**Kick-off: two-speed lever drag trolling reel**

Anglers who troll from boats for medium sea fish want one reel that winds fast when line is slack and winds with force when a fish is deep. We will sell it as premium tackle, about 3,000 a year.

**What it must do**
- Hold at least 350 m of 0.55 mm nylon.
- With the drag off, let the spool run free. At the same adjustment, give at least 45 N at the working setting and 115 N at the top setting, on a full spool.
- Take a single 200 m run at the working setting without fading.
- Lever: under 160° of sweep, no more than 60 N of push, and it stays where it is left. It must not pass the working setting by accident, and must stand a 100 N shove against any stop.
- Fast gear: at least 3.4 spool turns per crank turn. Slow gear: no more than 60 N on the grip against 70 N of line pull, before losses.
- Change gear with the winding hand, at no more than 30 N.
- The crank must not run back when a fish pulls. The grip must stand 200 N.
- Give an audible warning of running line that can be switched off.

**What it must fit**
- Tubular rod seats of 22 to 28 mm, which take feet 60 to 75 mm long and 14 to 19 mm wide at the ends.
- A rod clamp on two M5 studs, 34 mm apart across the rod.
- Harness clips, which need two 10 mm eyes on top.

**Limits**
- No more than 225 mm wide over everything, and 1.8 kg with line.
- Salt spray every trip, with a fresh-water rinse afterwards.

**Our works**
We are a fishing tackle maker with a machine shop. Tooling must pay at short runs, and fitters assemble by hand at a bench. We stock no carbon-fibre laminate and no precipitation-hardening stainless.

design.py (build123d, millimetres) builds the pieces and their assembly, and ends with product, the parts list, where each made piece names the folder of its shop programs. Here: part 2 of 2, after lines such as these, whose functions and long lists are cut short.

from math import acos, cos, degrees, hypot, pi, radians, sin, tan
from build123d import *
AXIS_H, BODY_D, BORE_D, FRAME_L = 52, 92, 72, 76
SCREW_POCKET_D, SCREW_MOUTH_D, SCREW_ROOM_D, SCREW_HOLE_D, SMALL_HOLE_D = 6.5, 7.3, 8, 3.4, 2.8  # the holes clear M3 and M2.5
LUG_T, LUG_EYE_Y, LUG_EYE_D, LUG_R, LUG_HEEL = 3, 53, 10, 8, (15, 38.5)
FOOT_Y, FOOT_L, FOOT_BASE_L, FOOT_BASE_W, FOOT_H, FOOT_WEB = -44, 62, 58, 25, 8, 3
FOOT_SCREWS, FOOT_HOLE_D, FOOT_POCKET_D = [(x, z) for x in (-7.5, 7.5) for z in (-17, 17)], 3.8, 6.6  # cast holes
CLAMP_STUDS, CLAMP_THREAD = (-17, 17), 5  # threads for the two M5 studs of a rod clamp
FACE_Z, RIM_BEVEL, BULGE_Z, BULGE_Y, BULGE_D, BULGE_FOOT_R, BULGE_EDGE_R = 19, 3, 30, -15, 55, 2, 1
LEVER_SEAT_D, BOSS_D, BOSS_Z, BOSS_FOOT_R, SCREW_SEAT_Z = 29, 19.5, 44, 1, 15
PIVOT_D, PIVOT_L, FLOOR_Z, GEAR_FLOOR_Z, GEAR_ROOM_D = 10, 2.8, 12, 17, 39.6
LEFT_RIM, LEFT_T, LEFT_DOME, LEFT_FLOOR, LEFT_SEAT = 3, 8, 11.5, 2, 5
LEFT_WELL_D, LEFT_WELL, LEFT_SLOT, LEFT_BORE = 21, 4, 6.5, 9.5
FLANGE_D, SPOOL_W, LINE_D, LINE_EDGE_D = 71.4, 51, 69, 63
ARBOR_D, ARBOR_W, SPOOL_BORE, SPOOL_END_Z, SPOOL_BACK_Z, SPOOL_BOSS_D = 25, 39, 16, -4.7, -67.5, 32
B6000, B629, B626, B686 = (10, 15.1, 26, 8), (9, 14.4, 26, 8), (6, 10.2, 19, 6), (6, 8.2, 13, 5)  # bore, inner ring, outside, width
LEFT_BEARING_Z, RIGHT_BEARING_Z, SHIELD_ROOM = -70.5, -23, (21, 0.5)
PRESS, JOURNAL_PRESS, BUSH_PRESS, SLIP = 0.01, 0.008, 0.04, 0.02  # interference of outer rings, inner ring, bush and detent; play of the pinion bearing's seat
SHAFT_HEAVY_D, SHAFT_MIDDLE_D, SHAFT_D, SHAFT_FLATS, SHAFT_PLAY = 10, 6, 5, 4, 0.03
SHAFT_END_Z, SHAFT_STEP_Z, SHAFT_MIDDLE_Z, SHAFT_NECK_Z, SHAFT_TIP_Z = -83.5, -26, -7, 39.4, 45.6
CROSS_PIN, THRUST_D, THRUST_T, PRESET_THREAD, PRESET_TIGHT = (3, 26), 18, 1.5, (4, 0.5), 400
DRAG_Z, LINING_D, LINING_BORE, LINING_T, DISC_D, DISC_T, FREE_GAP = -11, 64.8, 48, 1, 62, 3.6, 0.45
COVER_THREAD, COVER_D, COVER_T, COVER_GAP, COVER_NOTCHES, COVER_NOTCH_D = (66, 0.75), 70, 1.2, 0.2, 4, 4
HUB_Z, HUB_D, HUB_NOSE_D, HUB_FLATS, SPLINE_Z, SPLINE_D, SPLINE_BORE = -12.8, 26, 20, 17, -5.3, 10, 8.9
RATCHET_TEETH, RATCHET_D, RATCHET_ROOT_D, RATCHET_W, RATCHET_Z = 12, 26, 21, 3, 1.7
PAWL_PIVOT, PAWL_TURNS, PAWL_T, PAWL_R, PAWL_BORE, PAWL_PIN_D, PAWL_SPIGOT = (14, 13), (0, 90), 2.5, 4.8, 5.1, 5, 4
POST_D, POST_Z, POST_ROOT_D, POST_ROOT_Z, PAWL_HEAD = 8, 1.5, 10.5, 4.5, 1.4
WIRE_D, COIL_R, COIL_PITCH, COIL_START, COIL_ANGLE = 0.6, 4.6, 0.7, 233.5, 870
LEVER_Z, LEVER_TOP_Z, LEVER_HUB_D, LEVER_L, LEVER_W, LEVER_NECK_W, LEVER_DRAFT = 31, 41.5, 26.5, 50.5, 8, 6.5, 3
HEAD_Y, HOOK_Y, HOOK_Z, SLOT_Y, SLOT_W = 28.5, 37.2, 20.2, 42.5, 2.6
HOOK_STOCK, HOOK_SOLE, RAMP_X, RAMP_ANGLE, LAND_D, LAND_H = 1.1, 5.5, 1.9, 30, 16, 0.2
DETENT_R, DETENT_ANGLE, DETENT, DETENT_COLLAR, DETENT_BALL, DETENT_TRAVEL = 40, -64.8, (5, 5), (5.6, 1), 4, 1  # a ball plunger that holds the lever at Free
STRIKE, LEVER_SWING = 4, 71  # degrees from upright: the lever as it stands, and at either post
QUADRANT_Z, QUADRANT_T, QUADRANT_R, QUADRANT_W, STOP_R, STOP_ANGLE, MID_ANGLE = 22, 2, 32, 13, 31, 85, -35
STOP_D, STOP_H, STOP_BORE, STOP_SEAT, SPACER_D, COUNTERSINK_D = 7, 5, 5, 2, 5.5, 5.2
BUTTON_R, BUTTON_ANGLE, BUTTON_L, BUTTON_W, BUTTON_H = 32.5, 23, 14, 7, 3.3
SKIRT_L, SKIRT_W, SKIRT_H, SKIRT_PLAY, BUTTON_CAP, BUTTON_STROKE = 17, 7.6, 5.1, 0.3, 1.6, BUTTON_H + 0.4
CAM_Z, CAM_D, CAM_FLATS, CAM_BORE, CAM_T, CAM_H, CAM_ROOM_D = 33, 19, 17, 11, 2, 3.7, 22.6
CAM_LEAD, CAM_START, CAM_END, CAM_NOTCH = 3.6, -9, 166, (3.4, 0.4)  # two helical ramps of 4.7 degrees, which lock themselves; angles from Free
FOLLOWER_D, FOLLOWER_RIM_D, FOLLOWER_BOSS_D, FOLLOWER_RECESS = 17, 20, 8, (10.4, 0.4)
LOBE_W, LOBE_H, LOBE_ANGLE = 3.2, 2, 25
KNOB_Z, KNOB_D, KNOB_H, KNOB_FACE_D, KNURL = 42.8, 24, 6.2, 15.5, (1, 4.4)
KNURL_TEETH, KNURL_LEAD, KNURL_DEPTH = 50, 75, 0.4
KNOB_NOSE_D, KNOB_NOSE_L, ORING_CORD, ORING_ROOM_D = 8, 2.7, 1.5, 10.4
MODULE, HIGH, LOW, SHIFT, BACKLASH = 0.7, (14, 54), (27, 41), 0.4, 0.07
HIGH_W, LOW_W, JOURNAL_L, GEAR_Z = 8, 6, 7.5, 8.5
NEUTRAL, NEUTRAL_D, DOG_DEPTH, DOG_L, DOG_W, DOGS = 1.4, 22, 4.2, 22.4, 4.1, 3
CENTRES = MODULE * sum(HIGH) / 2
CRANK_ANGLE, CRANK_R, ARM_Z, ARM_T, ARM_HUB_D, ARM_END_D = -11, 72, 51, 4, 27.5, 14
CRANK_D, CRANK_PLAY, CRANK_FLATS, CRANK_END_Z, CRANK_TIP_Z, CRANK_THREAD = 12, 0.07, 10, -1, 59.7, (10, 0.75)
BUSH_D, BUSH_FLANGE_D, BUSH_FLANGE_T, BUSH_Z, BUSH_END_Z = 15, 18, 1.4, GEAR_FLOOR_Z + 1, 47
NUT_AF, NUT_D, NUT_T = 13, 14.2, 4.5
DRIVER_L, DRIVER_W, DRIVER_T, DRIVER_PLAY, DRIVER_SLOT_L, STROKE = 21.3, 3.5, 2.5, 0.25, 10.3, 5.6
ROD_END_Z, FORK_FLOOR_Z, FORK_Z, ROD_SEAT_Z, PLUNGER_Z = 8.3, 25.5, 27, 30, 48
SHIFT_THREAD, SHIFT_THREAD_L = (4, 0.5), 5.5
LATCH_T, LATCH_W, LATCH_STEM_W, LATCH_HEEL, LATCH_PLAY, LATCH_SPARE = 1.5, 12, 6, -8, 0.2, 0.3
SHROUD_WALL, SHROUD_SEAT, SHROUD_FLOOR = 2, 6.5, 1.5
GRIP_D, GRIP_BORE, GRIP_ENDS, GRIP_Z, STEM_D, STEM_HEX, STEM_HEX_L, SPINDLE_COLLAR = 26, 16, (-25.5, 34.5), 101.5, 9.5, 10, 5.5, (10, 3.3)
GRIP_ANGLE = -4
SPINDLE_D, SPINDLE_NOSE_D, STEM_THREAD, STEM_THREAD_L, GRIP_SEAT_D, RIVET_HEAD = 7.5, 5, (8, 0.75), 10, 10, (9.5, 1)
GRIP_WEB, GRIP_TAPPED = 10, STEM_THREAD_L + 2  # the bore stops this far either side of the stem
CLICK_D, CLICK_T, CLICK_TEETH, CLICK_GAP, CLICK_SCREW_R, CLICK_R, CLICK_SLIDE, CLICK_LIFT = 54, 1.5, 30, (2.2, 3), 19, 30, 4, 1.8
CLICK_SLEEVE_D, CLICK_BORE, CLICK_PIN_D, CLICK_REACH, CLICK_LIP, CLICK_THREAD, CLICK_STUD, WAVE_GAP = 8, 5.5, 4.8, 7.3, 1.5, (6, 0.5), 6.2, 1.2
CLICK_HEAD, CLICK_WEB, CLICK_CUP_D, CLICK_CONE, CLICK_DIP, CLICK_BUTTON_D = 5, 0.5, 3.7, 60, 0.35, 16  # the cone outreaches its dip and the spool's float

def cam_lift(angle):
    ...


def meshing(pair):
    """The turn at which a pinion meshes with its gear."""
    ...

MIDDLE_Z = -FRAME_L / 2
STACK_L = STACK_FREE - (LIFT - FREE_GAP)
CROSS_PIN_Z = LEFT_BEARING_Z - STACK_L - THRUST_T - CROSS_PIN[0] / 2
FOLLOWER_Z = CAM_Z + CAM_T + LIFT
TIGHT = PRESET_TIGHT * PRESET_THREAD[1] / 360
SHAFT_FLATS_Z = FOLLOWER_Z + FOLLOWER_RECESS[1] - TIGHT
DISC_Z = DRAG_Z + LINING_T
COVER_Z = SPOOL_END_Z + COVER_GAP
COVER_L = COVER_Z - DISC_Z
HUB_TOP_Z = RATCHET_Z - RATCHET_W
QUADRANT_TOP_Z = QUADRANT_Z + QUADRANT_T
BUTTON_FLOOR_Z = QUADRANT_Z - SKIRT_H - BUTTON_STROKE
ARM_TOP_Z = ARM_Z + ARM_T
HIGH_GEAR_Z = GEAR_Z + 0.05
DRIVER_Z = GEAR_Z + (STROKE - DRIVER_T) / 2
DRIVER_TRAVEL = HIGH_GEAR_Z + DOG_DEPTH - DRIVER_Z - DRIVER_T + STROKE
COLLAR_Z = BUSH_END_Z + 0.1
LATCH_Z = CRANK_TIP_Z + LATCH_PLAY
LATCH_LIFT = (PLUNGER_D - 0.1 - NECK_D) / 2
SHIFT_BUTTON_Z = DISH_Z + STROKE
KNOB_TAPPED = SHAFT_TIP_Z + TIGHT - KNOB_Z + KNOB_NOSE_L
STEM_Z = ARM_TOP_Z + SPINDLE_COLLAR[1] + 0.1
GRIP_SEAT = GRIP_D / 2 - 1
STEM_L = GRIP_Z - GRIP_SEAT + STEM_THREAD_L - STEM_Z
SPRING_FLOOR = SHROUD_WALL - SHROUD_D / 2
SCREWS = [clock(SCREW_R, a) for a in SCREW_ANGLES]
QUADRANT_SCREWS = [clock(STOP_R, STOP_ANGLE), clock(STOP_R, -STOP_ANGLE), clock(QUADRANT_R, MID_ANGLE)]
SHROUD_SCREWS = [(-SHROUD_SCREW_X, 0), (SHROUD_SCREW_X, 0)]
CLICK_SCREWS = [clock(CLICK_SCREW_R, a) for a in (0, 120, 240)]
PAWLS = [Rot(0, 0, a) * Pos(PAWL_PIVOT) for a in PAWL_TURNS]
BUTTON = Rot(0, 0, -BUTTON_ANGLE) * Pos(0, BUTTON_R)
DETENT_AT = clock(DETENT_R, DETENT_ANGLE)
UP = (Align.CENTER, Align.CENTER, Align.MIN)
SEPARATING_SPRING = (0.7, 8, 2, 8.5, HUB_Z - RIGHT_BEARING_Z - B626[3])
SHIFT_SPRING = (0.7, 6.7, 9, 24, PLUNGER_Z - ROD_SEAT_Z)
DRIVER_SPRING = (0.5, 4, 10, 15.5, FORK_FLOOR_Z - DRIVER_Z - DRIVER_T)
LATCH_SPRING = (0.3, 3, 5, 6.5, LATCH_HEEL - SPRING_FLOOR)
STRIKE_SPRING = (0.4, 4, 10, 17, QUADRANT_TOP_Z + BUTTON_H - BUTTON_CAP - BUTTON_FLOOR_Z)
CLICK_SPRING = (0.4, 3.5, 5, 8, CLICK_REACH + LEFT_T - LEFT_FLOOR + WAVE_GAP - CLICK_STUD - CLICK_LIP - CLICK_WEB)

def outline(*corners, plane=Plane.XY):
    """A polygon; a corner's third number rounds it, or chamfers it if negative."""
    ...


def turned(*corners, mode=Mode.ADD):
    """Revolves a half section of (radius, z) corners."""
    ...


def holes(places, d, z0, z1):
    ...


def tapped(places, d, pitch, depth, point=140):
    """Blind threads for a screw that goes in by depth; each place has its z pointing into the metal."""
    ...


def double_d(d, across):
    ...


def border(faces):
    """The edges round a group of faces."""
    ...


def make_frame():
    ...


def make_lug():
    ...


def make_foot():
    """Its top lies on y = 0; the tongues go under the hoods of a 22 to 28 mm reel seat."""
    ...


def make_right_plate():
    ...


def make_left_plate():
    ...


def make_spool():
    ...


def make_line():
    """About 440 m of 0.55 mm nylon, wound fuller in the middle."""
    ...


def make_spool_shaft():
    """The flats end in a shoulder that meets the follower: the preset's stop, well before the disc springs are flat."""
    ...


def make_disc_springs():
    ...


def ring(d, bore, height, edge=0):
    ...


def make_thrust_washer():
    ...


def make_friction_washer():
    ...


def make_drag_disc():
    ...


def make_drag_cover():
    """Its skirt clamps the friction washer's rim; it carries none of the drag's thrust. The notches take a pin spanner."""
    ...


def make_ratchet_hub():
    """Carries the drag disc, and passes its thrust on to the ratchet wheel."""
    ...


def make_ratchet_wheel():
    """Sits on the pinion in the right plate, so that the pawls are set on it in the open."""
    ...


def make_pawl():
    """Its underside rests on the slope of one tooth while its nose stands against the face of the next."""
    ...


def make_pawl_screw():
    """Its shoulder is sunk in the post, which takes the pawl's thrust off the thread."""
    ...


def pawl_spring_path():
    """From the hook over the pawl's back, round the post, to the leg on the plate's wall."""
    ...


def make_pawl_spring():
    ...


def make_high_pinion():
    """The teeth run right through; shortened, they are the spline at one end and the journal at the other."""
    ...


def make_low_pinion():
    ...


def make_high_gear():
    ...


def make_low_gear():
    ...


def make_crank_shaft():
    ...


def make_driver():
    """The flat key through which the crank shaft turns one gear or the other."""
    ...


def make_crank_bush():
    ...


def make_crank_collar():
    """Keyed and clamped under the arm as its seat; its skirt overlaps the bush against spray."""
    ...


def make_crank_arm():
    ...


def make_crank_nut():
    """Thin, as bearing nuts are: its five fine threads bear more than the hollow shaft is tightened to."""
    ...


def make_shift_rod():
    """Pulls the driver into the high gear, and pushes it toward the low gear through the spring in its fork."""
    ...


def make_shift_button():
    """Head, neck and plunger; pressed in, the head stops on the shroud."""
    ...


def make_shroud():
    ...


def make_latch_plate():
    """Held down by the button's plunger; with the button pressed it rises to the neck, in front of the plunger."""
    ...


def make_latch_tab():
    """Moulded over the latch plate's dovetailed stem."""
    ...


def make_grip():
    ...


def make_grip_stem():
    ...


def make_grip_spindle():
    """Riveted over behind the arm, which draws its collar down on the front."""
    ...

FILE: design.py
def lever_forging():
    """Parted at z = 0, the underside of hub and neck. A ramp under the head's rear side rides over the strike button on the way back from Full."""
    top, hook, neck, head = LEVER_TOP_Z - LEVER_Z, HOOK_Z - HOOK_STOCK - LEVER_Z, LEVER_NECK_W / 2, LEVER_W / 2
    with BuildSketch() as plan:
        add(outline((neck, 0), (neck, HEAD_Y - 4, 20), (head, HEAD_Y, 10), (head, LEVER_L + 3), (-head, LEVER_L + 3), (-head, HEAD_Y, 10), (-neck, HEAD_Y - 4, 20), (-neck, 0)))
        Circle(LEVER_HUB_D / 2)
        fillet(plan.vertices().filter_by_position(Axis.Y, 5, LEVER_HUB_D / 2), 6)
    with BuildPart() as part:
        extrude(plan.sketch, top + 1, taper=LEVER_DRAFT)
        extrude(outline((-LEVER_HUB_D, 0), (LEVER_L, 0), (LEVER_L - 0.5, top - 1.6, 7), (HEAD_Y + 6, top - 1.5, 15), (HEAD_Y - 5, top - 2.5, 15), (15, top, 8), (-LEVER_HUB_D, top), plane=Plane.YZ),
                LEVER_HUB_D, both=True, mode=Mode.INTERSECT)
        crown = [f for f in part.faces() if abs(f.center().X) < 0.1 and f.center().Z > 0.1 and f.normal_at().Y > -0.5]
        fillet([e for e in border(crown) if e.center().Z > 0.1], 1.5)
        with BuildPart():
            with BuildSketch(), Locations((0, (HEAD_Y + LEVER_L) / 2)):
                RectangleRounded(LEVER_W, LEVER_L - HEAD_Y, 2)
            extrude(amount=hook, taper=LEVER_DRAFT)
            under = QUADRANT_TOP_Z + 0.3 - LEVER_Z
            extrude(outline((0, 0), (0, under), (HOOK_Y - 0.3, under), (HOOK_Y, hook), (LEVER_L - 0.4, hook, 9), (LEVER_L + 0.2, 0), plane=Plane.YZ), LEVER_W, both=True, mode=Mode.INTERSECT)
            wall = Plane(Pos(RAMP_X, HOOK_Y - 0.3, under) * Rot(90 + LEVER_DRAFT, 0, 0))
            extrude(outline((0, 0), (-LEVER_W, LEVER_W * tan(radians(RAMP_ANGLE))), (-LEVER_W, 0), plane=wall), HOOK_Y, dir=(0, -1, 0), mode=Mode.SUBTRACT)
    return part.part


def cam_pocket():
    with BuildSketch() as sketch:
        add(double_d(CAM_D + 0.5, CAM_FLATS))
        fillet([v for v in sketch.vertices() if abs(v.X) > 1], 2.2)
    return sketch.sketch


def make_drag_lever():
    """It bears on its washer by a small land; the chamfered sole of its hook rides over the detent's ball."""
    floor, slot, sole, half = CAM_Z - LEVER_Z, QUADRANT_Z + QUADRANT_T / 2 - LEVER_Z, HOOK_Z - LEVER_Z, HOOK_SOLE / 2
    with BuildPart() as part:
        add(lever_forging())
        with Locations((0, 0, -LAND_H)):
            Cylinder(LAND_D / 2, LAND_H, align=UP)
        extrude(outline((-half - 2, sole - 2), (half + 2, sole - 2), (half + 2, sole + 2), (half, sole), (-half, sole), (-half - 2, sole + 2), plane=Plane.XZ),
                LEVER_L, dir=(0, 1, 0), mode=Mode.SUBTRACT)
        extrude(cam_pocket().moved(Pos(0, 0, floor)), CAM_T, mode=Mode.SUBTRACT)
        holes([(0, 0)], CAM_ROOM_D, floor + CAM_T, LEVER_TOP_Z - LEVER_Z + 1)
        holes([(0, 0)], PIVOT_D, -LAND_H, floor)
        with BuildSketch(Plane.YZ), Locations((SLOT_Y - 10, slot)):
            SlotOverall(20, SLOT_W)
        extrude(amount=LEVER_W, both=True, mode=Mode.SUBTRACT)
    return part.part


def make_lever_washer():
    return ring(LEVER_HUB_D - 0.5, PIVOT_D + 0.2, LEVER_Z - LAND_H - BULGE_Z)


def helical_faces(place, start, end, depth):
    """Cuts away what lies over (or, by a negative depth, under) two opposite ramps that pass through the place's x axis."""
    for lobe in (0, 180):
        rails = [Edge.make_helix(CAM_LEAD, cam_lift(end - start), r, (0, 0, cam_lift(start))).rotate(Axis.Z, lobe + start) for r in (CAM_BORE / 2 - 1, CAM_D / 2 + 1)]
        add(Solid.extrude(Face.make_surface_from_curves(*rails), (0, 0, depth)).moved(place), mode=Mode.SUBTRACT)


def make_cam():
    """Two ramps rise from a notch in which the cutter runs out."""
    free, (width, depth) = Pos(0, 0, CAM_T) * Rot(0, 0, -LEVER_SWING), CAM_NOTCH
    with BuildPart() as part:
        extrude(double_d(CAM_D - 0.1, CAM_FLATS - 0.1), CAM_H)
        holes([(0, 0)], CAM_BORE, 0, CAM_H)
        with Locations(free * Rot(0, 0, CAM_START) * Pos(0, 0, -depth)):
            Box(2 * CAM_D, width, CAM_H, align=UP, mode=Mode.SUBTRACT)
        helical_faces(free, CAM_START, CAM_END, CAM_H)
    return part.part


def follower_hole():
    return double_d(SHAFT_D + 0.1, SHAFT_FLATS + 0.15).rotate(Axis.Z, 90)


def lobes_outline():
    with BuildSketch() as sketch:
        Circle(FOLLOWER_BOSS_D / 2)
        Rectangle(FOLLOWER_D + 2, LOBE_W)
        fillet(sketch.vertices().filter_by_position(Axis.X, -FOLLOWER_BOSS_D, FOLLOWER_BOSS_D), 2.2)
    return sketch.sketch


def make_cam_follower():
    """Two solid lobes lie on the cam's ramps with faces of the same helix, whose middles are on z = 0."""
    top, r, (recess, deep) = KNOB_Z - FOLLOWER_Z, FOLLOWER_D / 2, FOLLOWER_RECESS
    with BuildPart() as part:
        turned((0, deep), (recess / 2, deep), (recess / 2, -deep), (r, -deep), (r, top - 1.5), (FOLLOWER_RIM_D / 2, top - 1.5), (FOLLOWER_RIM_D / 2, top),
               (ORING_ROOM_D / 2, top, -0.3), (ORING_ROOM_D / 2, top - KNOB_NOSE_L - 0.2), (0, top - KNOB_NOSE_L - 0.2))
        with BuildSketch(Plane.XY.offset(LOBE_H)):
            Circle(FOLLOWER_D)
            add(lobes_outline(), mode=Mode.SUBTRACT)
        extrude(amount=-2 * LOBE_H, mode=Mode.SUBTRACT)
        helical_faces(Pos(), -LOBE_ANGLE, LOBE_ANGLE, -LOBE_H)
        extrude(follower_hole(), top, mode=Mode.SUBTRACT)
    return part.part


def make_preset_knob(knurled=True):
    """The diamond knurl is cut, as two crossing sets of steep helical grooves."""
    r, nose = KNOB_D / 2, KNOB_NOSE_D / 2
    with BuildPart() as part:
        turned((0, -KNOB_NOSE_L), (nose, -KNOB_NOSE_L, -0.4), (nose, 0), (r - 0.5, 0), (r - 0.5, KNURL[0]), (r, KNURL[0]), (r, KNURL[1]), (KNOB_FACE_D / 2, KNOB_H), (0, KNOB_H))
        for hand in (-1, 1) if knurled else ():
            section = outline((r - KNURL_DEPTH, 0), (r + 0.1, -KNURL_DEPTH - 0.1), (r + 0.1, KNURL_DEPTH + 0.1), plane=Plane.XZ)
            groove = Solid.sweep(section.face(), Edge.make_helix(KNURL_LEAD, KNOB_H - 1, r, lefthand=hand < 0), is_frenet=True)
            with PolarLocations(0, KNURL_TEETH):
                add(groove, mode=Mode.SUBTRACT)
        tapped([Pos(0, 0, -KNOB_NOSE_L)], *PRESET_THREAD, KNOB_TAPPED, 180)
    return part.part

def make_quadrant():
    with BuildPart() as part:
        with BuildSketch():
            SlotArc(Edge.make_circle(QUADRANT_R, start_angle=90 - STOP_ANGLE, end_angle=90 + STOP_ANGLE), QUADRANT_W)
            with Locations(BUTTON):
                SlotOverall(BUTTON_L + 0.4, BUTTON_W + 0.4, mode=Mode.SUBTRACT)
        extrude(amount=QUADRANT_T)
        holes(QUADRANT_SCREWS[:2], SMALL_HOLE_D, 0, QUADRANT_T)
        with Locations((*QUADRANT_SCREWS[2], QUADRANT_T)):
            CounterSinkHole(SMALL_HOLE_D / 2, COUNTERSINK_D / 2, counter_sink_angle=90)
    return part.part


def make_spacer():
    return ring(SPACER_D, SMALL_HOLE_D, QUADRANT_Z - FACE_Z)


def make_stop_post():
    with BuildPart() as part:
        turned((0, 0), (STOP_D / 2, 0), (STOP_D / 2, STOP_H, -0.3), (0, STOP_H))
        with Locations((0, 0, STOP_H)):
            CounterBoreHole(SMALL_HOLE_D / 2, STOP_BORE / 2, STOP_H - STOP_SEAT)
    return part.part

def make_strike_button():
    """Its skirt runs in the right plate's pocket, so that it can't cock."""
    top = QUADRANT_T + BUTTON_H
    with BuildPart() as part:
        with BuildSketch():
            SlotOverall(BUTTON_L, BUTTON_W)
        extrude(amount=top, taper=1)
        fillet(part.edges().group_by(Axis.Z)[-1], 0.8)
        with BuildSketch(Plane.XY.offset(-SKIRT_H)):
            SlotOverall(SKIRT_L, SKIRT_W)
        extrude(amount=SKIRT_H, taper=0.5)
        with BuildSketch(Plane.XY.offset(-SKIRT_H)):
            Circle(STRIKE_SPRING[1] / 2 + 0.3)
            with Locations((-4.6, 0), (4.6, 0)):
                Ellipse(1.1, 1.6)
        extrude(amount=top + SKIRT_H - BUTTON_CAP, taper=1, mode=Mode.SUBTRACT)
    return part.part


def make_click_plate():
    with BuildPart() as part:
        with BuildSketch():
            Circle(CLICK_D / 2)
            Circle(SPOOL_BOSS_D / 2 + 0.2, mode=Mode.SUBTRACT)
            with PolarLocations(CLICK_D / 2, CLICK_TEETH):
                SlotOverall(2 * CLICK_GAP[1], CLICK_GAP[0], mode=Mode.SUBTRACT)
        extrude(amount=CLICK_T)
        holes(CLICK_SCREWS, SMALL_HOLE_D, 0, CLICK_T)
    return part.part


def make_click_sleeve():
    """Slides in the left plate, its flange on z = 0."""
    r, top, pin = CLICK_SLEEVE_D / 2 - 0.05, LEFT_T - LEFT_FLOOR + WAVE_GAP, CLICK_PIN_D / 2
    with BuildPart() as part:
        turned((pin, -CLICK_REACH), (r, -CLICK_REACH, -0.4), (r, -CLICK_LIP), (r + 1.2, -CLICK_LIP), (r + 1.2, 0), (r, 0), (r, top), (CLICK_THREAD[0] / 2, top),
               (CLICK_THREAD[0] / 2, top - CLICK_STUD - 1), (CLICK_BORE / 2, top - CLICK_STUD - 1), (CLICK_BORE / 2, CLICK_LIP - CLICK_REACH), (pin, CLICK_LIP - CLICK_REACH))
    return part.part


def make_click_pin():
    """Its long hollow head guides it, holds the spring and stops against the button."""
    head, cup, r = CLICK_BORE / 2 - 0.05, CLICK_CUP_D / 2, CLICK_PIN_D / 2 - 0.05
    tip, cone = FRAME_L + LEFT_FLOOR - CLICK_REACH + CLICK_LIP + SPOOL_BACK_Z - CLICK_T + CLICK_DIP, (r - 0.1) / tan(radians(CLICK_CONE))
    with BuildPart() as part:
        turned((0, -tip), (0.1, -tip), (r, cone - tip), (r, 0), (head, 0), (head, CLICK_HEAD), (cup, CLICK_HEAD), (cup, CLICK_WEB), (0, CLICK_WEB))
    return part.part


def make_click_button():
    thread = CLICK_THREAD[0] / 2
    with BuildPart() as part:
        turned((0, -CLICK_STUD), (thread, -CLICK_STUD, -0.3), (thread, -1), (thread - 0.35, -1), (thread - 0.35, 0),
               (CLICK_BUTTON_D / 2, 0), (CLICK_BUTTON_D / 2, 3.5, 2), (0, 3.5))
    return part.part


def coil_spring(wire, outer, coils, free, fitted):
    return ring(outer, outer - 2 * wire, fitted)  # the tube that its coils fill


def screw(d, length, head, high, socket=0):
    """A pan head with a cross recess, or a cap with a hexagon socket."""
    with BuildPart() as part:
        turned((0, -length), (d / 2, -length, -0.3), (d / 2, 0), (head / 2, 0), (head / 2, high, 0.3 if socket else high / 2), (0, high))
        with BuildSketch(Plane.XY.offset(high)):
            if socket:
                RegularPolygon(socket / 2, 6, major_radius=False)
            else:
                Rectangle(d, d / 4)
                Rectangle(d / 4, d)
        extrude(amount=-high / 2, mode=Mode.SUBTRACT)
    return part.part


def countersunk_screw(d, length, head):
    with BuildPart() as part:
        turned((0, -length), (d / 2, -length, -0.3), (d / 2, (d - head) / 2 - 0.25), (head / 2, -0.25), (head / 2, 0), (0, 0))
        with BuildSketch():
            Rectangle(d, d / 4)
            Rectangle(d / 4, d)
        extrude(amount=-1, mode=Mode.SUBTRACT)
    return part.part


def dowel(d, length):
    with BuildPart() as part:
        turned((0, 0), (d / 2, 0, -d / 10), (d / 2, length, -d / 10), (0, length))
    return part.part


def clip(groove, outside, thick, gap):
    with BuildPart() as part:
        add(ring(outside, groove, thick))
        with Locations((outside / 2, 0)):
            Box(outside, gap, 4 * thick, mode=Mode.SUBTRACT)
    return part.part


def detent_body():
    (d, length), (collar, high), ball = DETENT, DETENT_COLLAR, DETENT_BALL / 2 + 0.05
    r, floor = (d + BUSH_PRESS) / 2, -DETENT_BALL / 2 - DETENT_TRAVEL
    with BuildPart() as part:
        turned((0, -length), (r, -length, -0.2), (r, 0), (collar / 2, 0), (collar / 2, high), (ball, high), (ball, floor), (0, floor))
    return part.part


def inner_ring(size):
    return ring(size[1], size[0], size[3], 0.3)


def outer_ring(size):
    return ring(size[2], size[1] + 0.1, size[3], 0.3)  # with balls and shields


def at(z, x=0, y=0):
    return REEL * Pos(x, y, z)


def on_crank(z, x=0, y=0):
    return REEL * Pos(0, -CENTRES, z) * Rot(0, 0, CRANK_ANGLE) * Pos(x, y)


def on_left(z, x=0, y=0):
    return at(-FRAME_L) * FLIP * Pos(x, y, z)


REEL = Plane((0, 0, AXIS_H), x_dir=(0, -1, 0), z_dir=(-1, 0, 0)).location
FLIP = Rot(0, 180, 0)
CLICK_PIN_AT = LEFT_FLOOR - CLICK_REACH + CLICK_LIP
PAWL_SPRING = Pos(0, 0, POST_Z + 0.7) * Rot(0, 0, COIL_START)

if __name__ == "__main__":
    lug, pawl, pawl_screw, pawl_spring, spacer, post = make_lug(), make_pawl(), make_pawl_screw(), make_pawl_spring(), make_spacer(), make_stop_post()
    plate_screw, left_screw, foot_screw, click_screw = screw(3, 20, 5.6, 2.4), screw(3, 10, 5.6, 2.4), screw(3, 8, 5.6, 2.4), screw(2.5, 6, 5, 2.1)
    post_screw, shroud_screw = screw(2.5, 12, 4.5, 2.5, 2), screw(2, 10, 3.8, 2, 1.5)
    assembly = Compound(children=[
        at(MIDDLE_Z) * make_frame(),  # Frame-1
        at(0) * make_right_plate(),  # Right plate-1
        on_left(0) * make_left_plate(),  # Left plate-1
        *[at(z) * lug for z in (-LUG_T, -FRAME_L)],  # Lug
        at(MIDDLE_Z, 0, FOOT_Y) * make_foot(),  # Foot-1
        *[at(SCREW_SEAT_Z, *p) * plate_screw for p in SCREWS],  # Plate screw
        *[on_left(LEFT_SEAT, *p) * left_screw for p in SCREWS],  # Left screw
        *[at(MIDDLE_Z + z, x, FOOT_Y - FOOT_WEB) * Rot(90, 0, 0) * foot_screw for x, z in FOOT_SCREWS],  # Foot screw
        at(MIDDLE_Z) * make_spool(),  # Spool-1
        at(MIDDLE_Z) * make_line(),  # Line-1
        at(0) * make_spool_shaft(),  # Spool shaft-1
        at(CROSS_PIN_Z, 0, CROSS_PIN[1] / 2) * Rot(90, 0, 0) * dowel(*CROSS_PIN),  # Cross pin-1
        at(LEFT_BEARING_Z - STACK_L - THRUST_T) * make_thrust_washer(),  # Thrust washer-1
        at(LEFT_BEARING_Z - STACK_L) * make_disc_springs(),  # Disc springs-1
        at(LEFT_BEARING_Z) * inner_ring(B6000),  # Left bearing inner-1
        at(LEFT_BEARING_Z) * outer_ring(B6000),  # Left bearing outer-1
        at(RIGHT_BEARING_Z) * inner_ring(B626),  # Right bearing inner-1
        at(RIGHT_BEARING_Z) * outer_ring(B626),  # Right bearing outer-1
        at(RIGHT_BEARING_Z + B626[3]) * coil_spring(*SEPARATING_SPRING),  # Separating spring-1
        at(HUB_Z) * inner_ring(B686),  # Hub bearing inner-1
        at(HUB_Z) * outer_ring(B686),  # Hub bearing outer-1
        at(GEAR_FLOOR_Z) * inner_ring(B629),  # Pinion bearing inner-1
        at(GEAR_FLOOR_Z) * outer_ring(B629),  # Pinion bearing outer-1
        at(DRAG_Z) * make_friction_washer(),  # Friction washer-1
        at(DISC_Z) * make_drag_disc(),  # Drag disc-1
        at(DISC_Z - 1.25) * clip(HUB_NOSE_D - 1, 24, 1.2, 3),  # Circlip-1
        at(COVER_Z) * make_drag_cover(),  # Drag cover-1
        at(HUB_Z) * make_ratchet_hub(),  # Ratchet hub-1
        at(HUB_TOP_Z) * make_ratchet_wheel(),  # Ratchet wheel-1
        *[at(POST_Z - PAWL_T - 0.05) * p * pawl for p in PAWLS],  # Pawl
        *[at(POST_Z) * p * FLIP * pawl_screw for p in PAWLS],  # Pawl screw
        *[at(0) * p * PAWL_SPRING * pawl_spring for p in PAWLS],  # Pawl spring
        at(SPLINE_Z) * Rot(0, 0, meshing(HIGH)) * make_high_pinion(),  # High pinion-1
        at(RATCHET_Z) * Rot(0, 0, meshing(LOW)) * make_low_pinion(),  # Low pinion-1
        on_crank(HIGH_GEAR_Z) * make_high_gear(),  # High gear-1
        on_crank(GEAR_Z) * Rot(180, 0, 0) * make_low_gear(),  # Low gear-1
        on_crank(0) * make_crank_shaft(),  # Crank shaft-1
        on_crank(GEAR_Z - LOW_W - 1.17) * clip(9, 18.5, 1.1, 7.6),  # Gear clip-1
        on_crank(BUSH_Z) * make_crank_bush(),  # Crank bush-1
        on_crank(COLLAR_Z) * make_crank_collar(),  # Crank collar-1
        on_crank(ARM_Z) * make_crank_arm(),  # Crank arm-1
        on_crank(ARM_TOP_Z) * Rot(0, 0, 30) * make_crank_nut(),  # Crank nut-1
        on_crank(ARM_TOP_Z) * make_shroud(),  # Shroud-1
        *[on_crank(ARM_TOP_Z + SHROUD_SEAT, *p) * shroud_screw for p in SHROUD_SCREWS],  # Shroud screw
        on_crank(0) * make_shift_rod(),  # Shift rod-1
        on_crank(DRIVER_Z) * make_driver(),  # Driver-1
        on_crank(DRIVER_Z + DRIVER_T) * coil_spring(*DRIVER_SPRING),  # Driver spring-1
        on_crank(ROD_SEAT_Z) * coil_spring(*SHIFT_SPRING),  # Shift spring-1
        on_crank(SHIFT_BUTTON_Z) * make_shift_button(),  # Shift button-1
        on_crank(LATCH_Z) * make_latch_plate(),  # Latch plate-1
        on_crank(LATCH_Z) * make_latch_tab(),  # Latch tab-1
        on_crank(LATCH_Z + LATCH_T / 2, 0, SPRING_FLOOR) * Rot(-90, 0, 0) * coil_spring(*LATCH_SPRING),  # Latch spring-1
        on_crank(ARM_TOP_Z, -CRANK_R) * make_grip_spindle(),  # Grip spindle-1
        on_crank(STEM_Z, -CRANK_R) * make_grip_stem(),  # Grip stem-1
        on_crank(STEM_Z + STEM_L + 0.1, -CRANK_R) * ring(7, 3.2, 0.5),  # Grip washer-1
        on_crank(STEM_Z + STEM_L + 0.6, -CRANK_R) * screw(3, 6, 5.6, 2.4),  # Grip screw-1
        on_crank(GRIP_Z, -CRANK_R) * Rot(0, 0, GRIP_ANGLE) * Rot(-90, 0, 0) * make_grip(),  # Grip-1
        at(BULGE_Z) * make_lever_washer(),  # Lever washer-1
        at(LEVER_Z) * Rot(0, 0, -STRIKE) * make_drag_lever(),  # Drag lever-1
        at(CAM_Z) * Rot(0, 0, -STRIKE) * make_cam(),  # Cam-1
        at(FOLLOWER_Z) * make_cam_follower(),  # Cam follower-1
        at(KNOB_Z - 1.3) * Torus((KNOB_NOSE_D + ORING_CORD) / 2, ORING_CORD / 2),  # O-ring-1
        at(KNOB_Z) * make_preset_knob(),  # Preset knob-1
        at(QUADRANT_Z) * make_quadrant(),  # Quadrant-1
        *[at(FACE_Z, *p) * spacer for p in QUADRANT_SCREWS],  # Spacer
        *[at(QUADRANT_TOP_Z, *p) * post for p in QUADRANT_SCREWS[:2]],  # Stop post
        *[at(QUADRANT_TOP_Z + STOP_SEAT, *p) * post_screw for p in QUADRANT_SCREWS[:2]],  # Post screw
        at(QUADRANT_TOP_Z, *QUADRANT_SCREWS[2]) * countersunk_screw(2.5, 10, 4.7),  # Quadrant screw-1
        at(QUADRANT_Z) * BUTTON * make_strike_button(),  # Strike button-1
        at(BUTTON_FLOOR_Z) * BUTTON * coil_spring(*STRIKE_SPRING),  # Strike spring-1
        at(FACE_Z, *DETENT_AT) * detent_body(),  # Detent body-1
        at(FACE_Z, *DETENT_AT) * Sphere(DETENT_BALL / 2),  # Detent ball-1
        at(SPOOL_BACK_Z) * FLIP * make_click_plate(),  # Click plate-1
        *[at(SPOOL_BACK_Z - CLICK_T, *p) * FLIP * click_screw for p in CLICK_SCREWS],  # Click screw
        on_left(LEFT_FLOOR, CLICK_R) * make_click_sleeve(),  # Click sleeve-1
        on_left(CLICK_PIN_AT, CLICK_R) * make_click_pin(),  # Click pin-1
        on_left(CLICK_PIN_AT + CLICK_WEB, CLICK_R) * coil_spring(*CLICK_SPRING),  # Click spring-1
        on_left(LEFT_T, CLICK_R) * ring(CLICK_BUTTON_D - 1, CLICK_SLEEVE_D + 0.2, WAVE_GAP),  # Wave washer-1
        on_left(LEFT_T + WAVE_GAP, CLICK_R) * make_click_button(),  # Click button-1
    ])

    def made(material, finish, *names, **more):
        return {n: {"folder": n.lower().replace(" ", "_"), "material": material, "finish": finish, **more} for n in names}

    def point(place):
        return list(place.position)

    def thread(male, d, pitch, start, end):
        return {"male": male, "d": d, "pitch": pitch, "from": list(start), "to": list(end)}

    def threaded(name, *threads):
        pieces[name]["threads"] = list(threads)

    def put(*copies, way=None, travel=30, **more):
        return {"put": [c if c[0] == "@" or c[-1].isdigit() else c + "-1" for c in copies], **({"from": list(way), "travel": travel} if way else {}), **more}

    def copies(name, count):
        return [f"{name}-{k + 1}" for k in range(count)]

    def ones(*names):
        return [n + "-1" for n in names]

    def spring(name, start, end, place, size):
        return {"copy": name + "-1", "from": [start, point(place)], "to": [end, point(place * Pos(0, 0, size[4]))]}

    ALUMINIUM, GOLD, STEEL = "aluminium 6061-T6", "#d9bd6a anodised aluminium", "stainless steel"
    OUT, IN, DOWN = Vector(-1, 0, 0), Vector(1, 0, 0), Vector(0, 0, -1)
    ARM_WAY, TAB_WAY = on_crank(0).x_axis.direction, on_crank(0).y_axis.direction
    CLICK_WAY = -on_left(0).x_axis.direction
    pieces = {
        **made(ALUMINIUM, GOLD, "Frame", "Right plate", "Left plate", "Drag cover"),
        **made(ALUMINIUM, "#e2d093 anodised aluminium", "Drag lever", "Grip"),
        **made(ALUMINIUM, "#d4d6da anodised aluminium", "Spool"),
        **made("stainless steel 316", "polished stainless steel", "Foot", "Quadrant"),
        **made("stainless steel 316", STEEL, "Lug", "Click plate", "Crank collar"),
        **made("stainless steel 316 cold-drawn", STEEL, "Grip spindle"),  # proof stress of at least 350 MPa
        **made("stainless steel 303", STEEL, "Crank nut", "Shift rod", "Pawl screw", "Spacer", "Stop post", "Click button"),

        **made("stainless steel 420", STEEL, "Drag disc", "Cam", "Cam follower", "Pawl", "Click pin", "Ratchet hub", "High pinion", "Low pinion", "High gear", "Low gear",
               "Ratchet wheel", "Driver", "Spool shaft", "Crank shaft", "Thrust washer", "Latch plate"),
        **made("stainless steel 420", "polished stainless steel", "Crank arm"),
        **made("brass C360", "chrome", "Preset knob", "Shift button", "Grip stem"),
        **made("brass C360", "nickel", "Click sleeve"),
        **made("phosphor bronze", "bronze", "Crank bush"),
        **made("sintered bronze", "bronze", "Friction washer"),  # a friction lining that runs dry, not an oiled bearing grade
        **made("acetal (POM)", "white plastic", "Lever washer"),
        **made("PA6-GF30", "black plastic", "Shroud", "Latch tab", "Strike button"),
        **made("stainless steel 304", STEEL, "Separating spring", "Shift spring", "Driver spring", "Latch spring", "Strike spring", "Click spring"),
        **made("stainless spring steel 301", STEEL, "Pawl spring", flexible=True),
        **{name: {"bought": size, "finish": STEEL, "material": "stainless steel 316"} for name, size in {
            "Plate screw": "ISO7045 M3x20", "Left screw": "ISO7045 M3x10", "Foot screw": "ISO7045 M3x8", "Grip screw": "ISO7045 M3x6", "Grip washer": "ISO7089 M3",
            "Click screw": "ISO7045 M2.5x6", "Post screw": "ISO4762 M2.5x12", "Shroud screw": "ISO4762 M2x10",
            "Quadrant screw": "countersunk screw ISO 7046 M2.5x10"}.items()},
        **{name: {"bought": size, "finish": STEEL, "material": "stainless steel 420"} for name, size in {
            "Cross pin": "hardened dowel pin ISO 8734 C1 {} x {}".format(*CROSS_PIN),
            **{f"Detent {side}": "spring plunger, smooth with collar and 4 mm ball, 5 x 6, 6 to 12 N" for side in ("body", "ball")},
            **{f"{place} bearing {side}": f"BEARING {size}" for place, size in (("Left", 6000), ("Right", 626), ("Hub", 686), ("Pinion", 629)) for side in ("inner", "outer")}}.items()},
        **{name: {"bought": size, "finish": STEEL, "material": "stainless spring steel 301"} for name, size in {
            "Gear clip": "DIN6799 9", "Circlip": "circlip DIN 471 20x1.2",  # drawn without its eyes
            "Wave washer": "wave spring washer 8.2 x 15 x 0.2, 2.2 mm free, 20 N at 1.2 mm"}.items()},  # drawn as the room that it fills
        # Four loose discs, drawn as one piece and squeezed as at Strike
        "Disc springs": {"bought": "stack of 4 disc springs DIN 2093, 20 x 10.2 x 1, 6.2 mm free", "finish": STEEL, "material": "stainless spring steel 301"},
        "O-ring": {"bought": "ORING 8x1.5", "material": "rubber NBR", "finish": "black rubber"},
        "Line": {"bought": "nylon fishing line 0.55 mm x 440 m", "material": "PA6", "finish": "#8fd66a plastic", "grams": 120},  # drawn solid
    }
    pieces["Grip spindle"]["set"] = True
    threaded("Quadrant screw", thread(True, 2.5, 0.45, (0, 0, -1.4), (0, 0, -10)))
    for name, male, size, start, end in (
            ("Spool", False, COVER_THREAD, SPOOL_END_Z - MIDDLE_Z, DRAG_Z + 2.8 - MIDDLE_Z), ("Drag cover", True, COVER_THREAD, -1.2, -COVER_L),
            ("Spool shaft", True, PRESET_THREAD, SHAFT_NECK_Z + 1, SHAFT_TIP_Z), ("Preset knob", False, PRESET_THREAD, -KNOB_NOSE_L, KNOB_TAPPED + 0.7 - KNOB_NOSE_L),
            ("Crank shaft", True, CRANK_THREAD, ARM_TOP_Z + 0.7, CRANK_TIP_Z), ("Crank nut", False, CRANK_THREAD, 0, NUT_T),
            ("Shift rod", True, SHIFT_THREAD, PLUNGER_Z + 1, PLUNGER_Z + SHIFT_THREAD_L),
            ("Shift button", False, SHIFT_THREAD, PLUNGER_Z - SHIFT_BUTTON_Z, PLUNGER_Z - SHIFT_BUTTON_Z + SHIFT_THREAD_L + 0.7),
            ("Grip stem", True, STEM_THREAD, STEM_L - STEM_THREAD_L + 1.2, STEM_L), ("Pawl screw", True, (3, 0.5), -PAWL_SPIGOT - 1, -PAWL_SPIGOT - 6),
            ("Click button", True, CLICK_THREAD, -1, -CLICK_STUD), ("Click sleeve", False, CLICK_THREAD, LEFT_T - LEFT_FLOOR + WAVE_GAP, LEFT_T - LEFT_FLOOR + WAVE_GAP - CLICK_STUD - 1)):
        threaded(name, thread(male, *size, (0, 0, start), (0, 0, end)))
    threaded("Grip", thread(False, *STEM_THREAD, (0, GRIP_SEAT, 0), (0, GRIP_SEAT - GRIP_TAPPED - 1, 0)))
    threaded("Right plate", *(thread(False, 3, 0.5, point(p * Pos(0, 0, POST_Z + PAWL_SPIGOT)), point(p * Pos(0, 0, POST_Z + PAWL_SPIGOT + 6.7))) for p in PAWLS))

    def joint(name, kind, on, moves, place, axis=OUT, **more):
        return {"name": name, "type": kind, "on": on, "moves": moves, "at": point(place), "axis": list(axis), **more}

    spring_path = pawl_spring_path()
    FREE, FULL, STRIKE_DRAG, FULL_DRAG, FULL_THRUST = -LEVER_SWING - STRIKE, LEVER_SWING - STRIKE, 50, 140, 835
    HIGH_RATIO, LOW_RATIO = HIGH[1] / HIGH[0], LOW[1] / LOW[0]
    NEXT_SLOT = 180 / DOGS / (HIGH_RATIO / LOW_RATIO - 1)  # crank angle in high gear from one slot of the low gear to the next
    SHAFT_DROP = CROSS_PIN_Z - CROSS_PIN[0] / 2 + FRAME_L + LEFT_SLOT
    KNOB_RISE = ARM_Z - KNOB_Z - KNURL[1] - (KNOB_H - KNURL[1]) * (KNOB_D + ARM_HUB_D - 2 * CENTRES) / (KNOB_D - KNOB_FACE_D)
    BACKED_OFF = -360 * (SHAFT_DROP + KNOB_RISE) / PRESET_THREAD[1]
    product = {
        "name": "Two-speed lever drag trolling reel",
        "yearly": 3000,
        "pieces": pieces,
        "bodies": {
            "frame": ["Frame-1"],
            "lever": ones("Drag lever", "Cam"),
            "follower": ones("Cam follower", "O-ring"),
            "knob": ones("Preset knob"),
            "shaft": ones("Spool shaft", "Cross pin", "Thrust washer"),
            # These rings and the hub's inner ring sit on the shaft and never turn; they ride with the pinion here because the drag takes the spool round with it
            "races": ones("Left bearing inner", "Right bearing inner"),
            "spool": ones("Spool", "Line", "Friction washer", "Drag cover", "Click plate", "Left bearing outer", "Right bearing outer") + copies("Click screw", 3),
            "pinion": ones("High pinion", "Low pinion", "Ratchet wheel", "Ratchet hub", "Drag disc", "Circlip", "Hub bearing outer", "Pinion bearing inner"),
            # The high gear runs loose on the crank shaft, and is locked to it only while the driver lies in its slots
            "crank": ones("Crank shaft", "High gear", "Gear clip", "Crank collar", "Crank arm", "Crank nut", "Shroud", "Grip spindle", "Grip washer", "Grip screw", "Shift spring") + copies("Shroud screw", 2),
            "low gear": ones("Low gear"),
            "rod": ones("Shift rod", "Shift button"),
            "driver": ones("Driver"),
            "latch": ones("Latch plate", "Latch tab"),
            "grip": ones("Grip", "Grip stem"),
            "button": ones("Strike button"),
            "detent": ones("Detent ball"),
            "pawl 1": ["Pawl-1"],
            "pawl 2": ["Pawl-2"],
            "clicker": ones("Click sleeve", "Click button", "Wave washer"),
            "click pin": ones("Click pin"),
        },
        # Glue is retaining compound. Preset knob and drag cover have greased threads, the others a weak thread locker;
        # the lever washer and all 420 pieces inside get marine grease, but for the drag disc and the hub's nose, which stay dry
        "joins": [
            ["Line-1", "Spool-1", "linked"], ["Cross pin-1", "Spool shaft-1", "glue"],
            ["Left bearing outer-1", "Spool-1", "press"], ["Right bearing outer-1", "Spool-1", "press"],
            ["Hub bearing outer-1", "Ratchet hub-1", "press"], ["Pinion bearing inner-1", "High pinion-1", "press"],
            ["Crank bush-1", "Right plate-1", "press"], ["Detent body-1", "Right plate-1", "press"], ["Grip spindle-1", "Crank arm-1", "stake"],
            ["Latch tab-1", "Latch plate-1", "overmould"], ["Circlip-1", "Ratchet hub-1", "snap"],
        ],
        "joints": [
            joint("crank", "hinge", "frame", "crank", on_crank(BULGE_Z), IN, holds_by=["Pawl-1", "Ratchet wheel-1"]),  # both pawls hold it, backward only
            joint("pinion", "hinge", "frame", "pinion", at(GEAR_FLOOR_Z), IN),
            joint("low gear", "hinge", "frame", "low gear", on_crank(GEAR_Z - LOW_W / 2), IN),  # its journal is the crank shaft
            # The spool backs off by itself as the lever nears Free: by this much at the drawn preset, by 1 mm at the loosest in use
            joint("spool float", "slide", "pinion", "races", at(MIDDLE_Z), range=[-FREE_GAP, 0], after={"drag lever": FREE}),
            joint("spool slip", "hinge", "races", "spool", at(MIDDLE_Z), IN, holds_by=ones("Friction washer", "Drag disc")),
            joint("strike button", "slide", "frame", "button", at(QUADRANT_Z) * BUTTON, IN, range=[0, BUTTON_STROKE]),
            # The button is pressed only for the lever to pass on to Full; on the way back the lever's ramp presses it
            joint("drag lever", "hinge", "frame", "lever", at(LEVER_Z), IN, range=[FREE, FULL], after={"strike button": BUTTON_STROKE}, holds_by=["Lever washer-1", "Drag lever-1"]),
            joint("detent", "slide", "frame", "detent", at(FACE_Z, *DETENT_AT), IN, range=[0, DETENT_TRAVEL]),
            joint("shaft", "slide", "frame", "shaft", at(SHAFT_FLATS_Z), range=[-SHAFT_DROP, cam_lift(FULL) + TIGHT]),
            # In use it lies between a turn loose and its stop, just over a turn tight, which leaves room to take up the bearings' give, the stack's tolerances and wear
            joint("preset", "screw", "shaft", "knob", at(KNOB_Z), IN, pitch=PRESET_THREAD[1], range=[BACKED_OFF, PRESET_TIGHT], holds_by=ones("O-ring", "Preset knob")),
            joint("follower", "slide", "shaft", "follower", at(FOLLOWER_Z), range=[-TIGHT, SHAFT_DROP]),
            joint("shift", "slide", "crank", "rod", on_crank(ROD_SEAT_Z), IN, range=[0, STROKE]),
            joint("driver", "slide", "rod", "driver", on_crank(DRIVER_Z), range=[0, DRIVER_TRAVEL], after={"shift": STROKE}),
            joint("latch", "slide", "crank", "latch", on_crank(LATCH_Z), TAB_WAY, range=[0, LATCH_LIFT], after={"shift": STROKE}),
            joint("grip", "hinge", "crank", "grip", on_crank(STEM_Z, -CRANK_R), IN, holds_by="hand"),
            *(joint(f"pawl {k + 1}", "hinge", "frame", f"pawl {k + 1}", at(POST_Z) * p, IN, range=[0, 14]) for k, p in enumerate(PAWLS)),
            joint("clicker", "slide", "frame", "clicker", on_left(LEFT_FLOOR, CLICK_R), CLICK_WAY, range=[0, CLICK_SLIDE], holds_by=["Wave washer-1", "Left plate-1"]),
            joint("click pin", "slide", "clicker", "click pin", on_left(CLICK_PIN_AT, CLICK_R), IN, range=[0, CLICK_LIFT]),
        ],
        "stops": [
            {"joint": "drag lever", "at": FREE, "between": ["Drag lever-1", "Stop post-2"]},
            {"joint": "drag lever", "at": FULL, "between": ["Drag lever-1", "Stop post-1"]},
            {"joint": "preset", "at": BACKED_OFF, "between": ones("Preset knob", "Crank arm")},
            {"joint": "follower", "at": -TIGHT, "between": ones("Cam follower", "Spool shaft")},
            {"joint": "strike button", "at": 0, "between": ones("Strike button", "Quadrant")},
            {"joint": "strike button", "at": BUTTON_STROKE, "between": ones("Strike button", "Right plate")},
            {"joint": "shift", "at": 0, "between": ones("Shift rod", "Crank shaft")},
            {"joint": "shift", "at": STROKE, "between": ones("Shift button", "Shroud")},
            {"joint": "driver", "at": 0, "between": ones("Driver", "Shift rod")},
            {"joint": "driver", "at": DRIVER_TRAVEL, "between": ones("Driver", "High gear")},
            *({"joint": "clicker", "at": end, "between": ones("Click sleeve", "Left plate")} for end in (0, CLICK_SLIDE)),
        ],
        # High gear. With the shift button in, the crank drives the low gear instead, and the high gear idles
        "couples": [
            {"follows": "pinion", "drive": "crank", "ratio": -HIGH_RATIO, "between": ones("High pinion", "High gear")},
            {"follows": "low gear", "drive": "pinion", "ratio": -1 / LOW_RATIO, "between": ones("Low gear", "Low pinion")},
        ],
        "followers": [
            {"joint": "follower", "between": ones("Cam follower", "Preset knob"), "toward": 1},
            {"joint": "shaft", "between": ones("Cam follower", "Cam"), "toward": -1},
            {"joint": "detent", "between": ones("Detent ball", "Drag lever"), "toward": -1},
            {"joint": "click pin", "between": ones("Click pin", "Click plate"), "toward": -1},
            *({"joint": f"pawl {k}", "between": [f"Pawl-{k}", "Ratchet wheel-1"], "toward": -1} for k in (1, 2)),
        ],
        "springs": [
            {"copy": "Disc springs-1", "from": ["shaft", point(at(LEFT_BEARING_Z - STACK_L))], "to": ["races", point(at(LEFT_BEARING_Z))]},
            spring("Separating spring", "races", "frame", at(RIGHT_BEARING_Z + B626[3]), SEPARATING_SPRING),
            spring("Shift spring", "crank", "rod", on_crank(ROD_SEAT_Z), SHIFT_SPRING),
            spring("Driver spring", "driver", "rod", on_crank(DRIVER_Z + DRIVER_T), DRIVER_SPRING),
            spring("Latch spring", "crank", "latch", on_crank(LATCH_Z + LATCH_T / 2, 0, SPRING_FLOOR) * Rot(-90, 0, 0), LATCH_SPRING),
            spring("Strike spring", "frame", "button", at(BUTTON_FLOOR_Z) * BUTTON, STRIKE_SPRING),
            spring("Click spring", "click pin", "clicker", on_left(CLICK_PIN_AT + CLICK_WEB, CLICK_R), CLICK_SPRING),
            *({"copy": f"Pawl spring-{k + 1}", "from": ["frame", point(at(0) * p * PAWL_SPRING * Pos(spring_path[-1] @ 1))],
               "to": [f"pawl {k + 1}", point(at(0) * p * PAWL_SPRING * Pos(spring_path[0] @ 1))]} for k, p in enumerate(PAWLS)),
        ],
        "order": [
            put("Frame"), put("Foot", way=DOWN), put(*copies("Foot screw", 4), way=DOWN),
            {"group": "left side", "steps": [
                put("Left plate"), put("Click sleeve", way=OUT), put("Click pin", way=IN), put("Click spring", way=IN), put("Wave washer", way=IN), put("Click button", way=IN)]},
            put("Lug-2", way=IN), put("@left side", way=IN), put(*copies("Left screw", 5), way=IN),
            {"group": "hub", "steps": [
                put("Ratchet hub"), put("Hub bearing inner", "Hub bearing outer", way=IN), put("Drag disc", way=IN), put("Circlip", way=IN)]},
            {"group": "spool", "steps": [
                put("Spool"), put("Friction washer", way=OUT), put("Left bearing inner", "Left bearing outer", way=IN), put("Right bearing inner", "Right bearing outer", way=OUT),
                put("Click plate", way=IN), put(*copies("Click screw", 3), way=IN),
                {"group": "shaft", "steps": [put("Spool shaft"), put("Cross pin", way=DOWN), put("Thrust washer", way=OUT, travel=140), put("Disc springs", way=OUT, travel=140)]},
                put("@shaft", way=IN, travel=140), put("Separating spring", way=OUT, travel=80), put("@hub", way=OUT, travel=80), put("Drag cover", way=OUT, travel=80)]},
            put("@spool", way=OUT, travel=140), put("Lug-1", way=OUT),
            {"group": "right side", "steps": [
                put("Right plate"), put("Crank bush", way=IN, travel=60), put("Detent body", "Detent ball", way=OUT),
                {"group": "pinion", "steps": [put("High pinion"), put("Pinion bearing inner", "Pinion bearing outer", way=OUT)]},
                put("@pinion", way=IN, travel=40),
                put("High gear", way=IN), put("Low pinion", way=IN),
                {"group": "crank shaft", "steps": [
                    put("Crank shaft"), put("Shift rod", way=IN, travel=60), put("Driver spring", way=IN), put("Driver", way=ARM_WAY)]},
                put("@crank shaft", way=IN, travel=80), put("Low gear", way=IN), put("Gear clip", way=-ARM_WAY, travel=12), put("Ratchet wheel", way=IN),
                put(*copies("Pawl spring", 2), way=IN), put(*copies("Pawl", 2), way=IN), put(*copies("Pawl screw", 2), way=IN)]},
            put("@right side", way=OUT, travel=70), put(*copies("Plate screw", 5), way=OUT),
            put("Strike spring", way=OUT), put("Strike button", way=OUT), put(*copies("Spacer", 3), way=OUT), put("Lever washer", way=OUT),
            put("Quadrant", "Drag lever", way=OUT, travel=60), put("Quadrant screw", way=OUT), put(*copies("Stop post", 2), way=OUT), put(*copies("Post screw", 2), way=OUT),
            put("Cam", way=OUT),
            {"group": "follower", "steps": [put("Cam follower"), put("O-ring", way=OUT)]},
            put("@follower", way=OUT), put("Preset knob", way=OUT), put("Crank collar", way=OUT),
            {"group": "handle", "steps": [
                put("Crank arm"), put("Grip spindle", way=OUT), put("Grip stem", way=OUT, travel=50), put("Grip washer", way=OUT), put("Grip screw", way=OUT), put("Grip", way=OUT)]},
            put("@handle", way=OUT), put("Crank nut", way=OUT), put("Shift spring", way=OUT, travel=40),
            {"group": "shroud", "steps": [
                # The tab is moulded onto the plate, not pushed on
                {"group": "latch", "steps": [put("Latch plate"), put("Latch tab", way=TAB_WAY), put("Latch spring", way=-TAB_WAY)]},
                put("Shroud"), put("@latch", way=IN)]},
            put("@shroud", way=OUT), put(*copies("Shroud screw", 2), way=OUT), put("Shift button", way=OUT), put("Line", in_place="wound"),
        ],
        "show": [
            {"move": {"drag lever": FREE}, "seconds": 0.5}, {"move": {"spool float": -FREE_GAP}, "seconds": 0.1},
            {"move": {"clicker": CLICK_SLIDE}, "seconds": 0.1}, {"move": {"spool slip": 720}, "seconds": 0.7, "steady": True},
            {"move": {"clicker": 0}, "seconds": 0.1}, {"move": {"spool float": 0}, "seconds": 0.1},
            {"move": {"drag lever": 0}, "seconds": 0.5}, {"move": {"crank": 18 * NEXT_SLOT}, "seconds": 2.4, "steady": True},
            {"move": {"strike button": BUTTON_STROKE}, "seconds": 0.2}, {"move": {"drag lever": FULL}, "seconds": 0.5}, {"move": {"strike button": 0}, "seconds": 0.2},
            {"move": {"shift": STROKE}, "seconds": 0.3}, {"move": {"latch": LATCH_LIFT}, "seconds": 0.2},
            {"move": {"latch": 0}, "seconds": 0.3}, {"move": {"shift": 0}, "seconds": 0.2},
        ],

        "spec": {
            "size": [203, 135, 113],
            "grams": 1600,
            "loads": [{"on": "Spool-1", "newtons": FULL_DRAG, "way": list(REEL.x_axis.direction)},
                      *({"on": lug, "newtons": FULL_DRAG, "way": [0, 0.7, 0.7]} for lug in copies("Lug", 2)),
                      {"on": "Grip-1", "newtons": 200, "way": list(TAB_WAY)}, {"joint": "drag lever", "newtons": 100}],
            # High gear winds against the Strike drag; Full is for low gear
            "work": [{"drive": "drag lever", "by": "hand", "out": "shaft", "travel": cam_lift(FULL - FREE), "newtons": FULL_THRUST},
                     {"drive": "crank", "by": "hand", "out": "pinion", "travel": 360 * HIGH_RATIO, "newtons": STRIKE_DRAG * LINE_D / 2}],
            "mates": [["Foot-1", f"M{CLAMP_THREAD}"]],
        },
        "stands": False,
        "mounted": ["Foot-1"],
    }
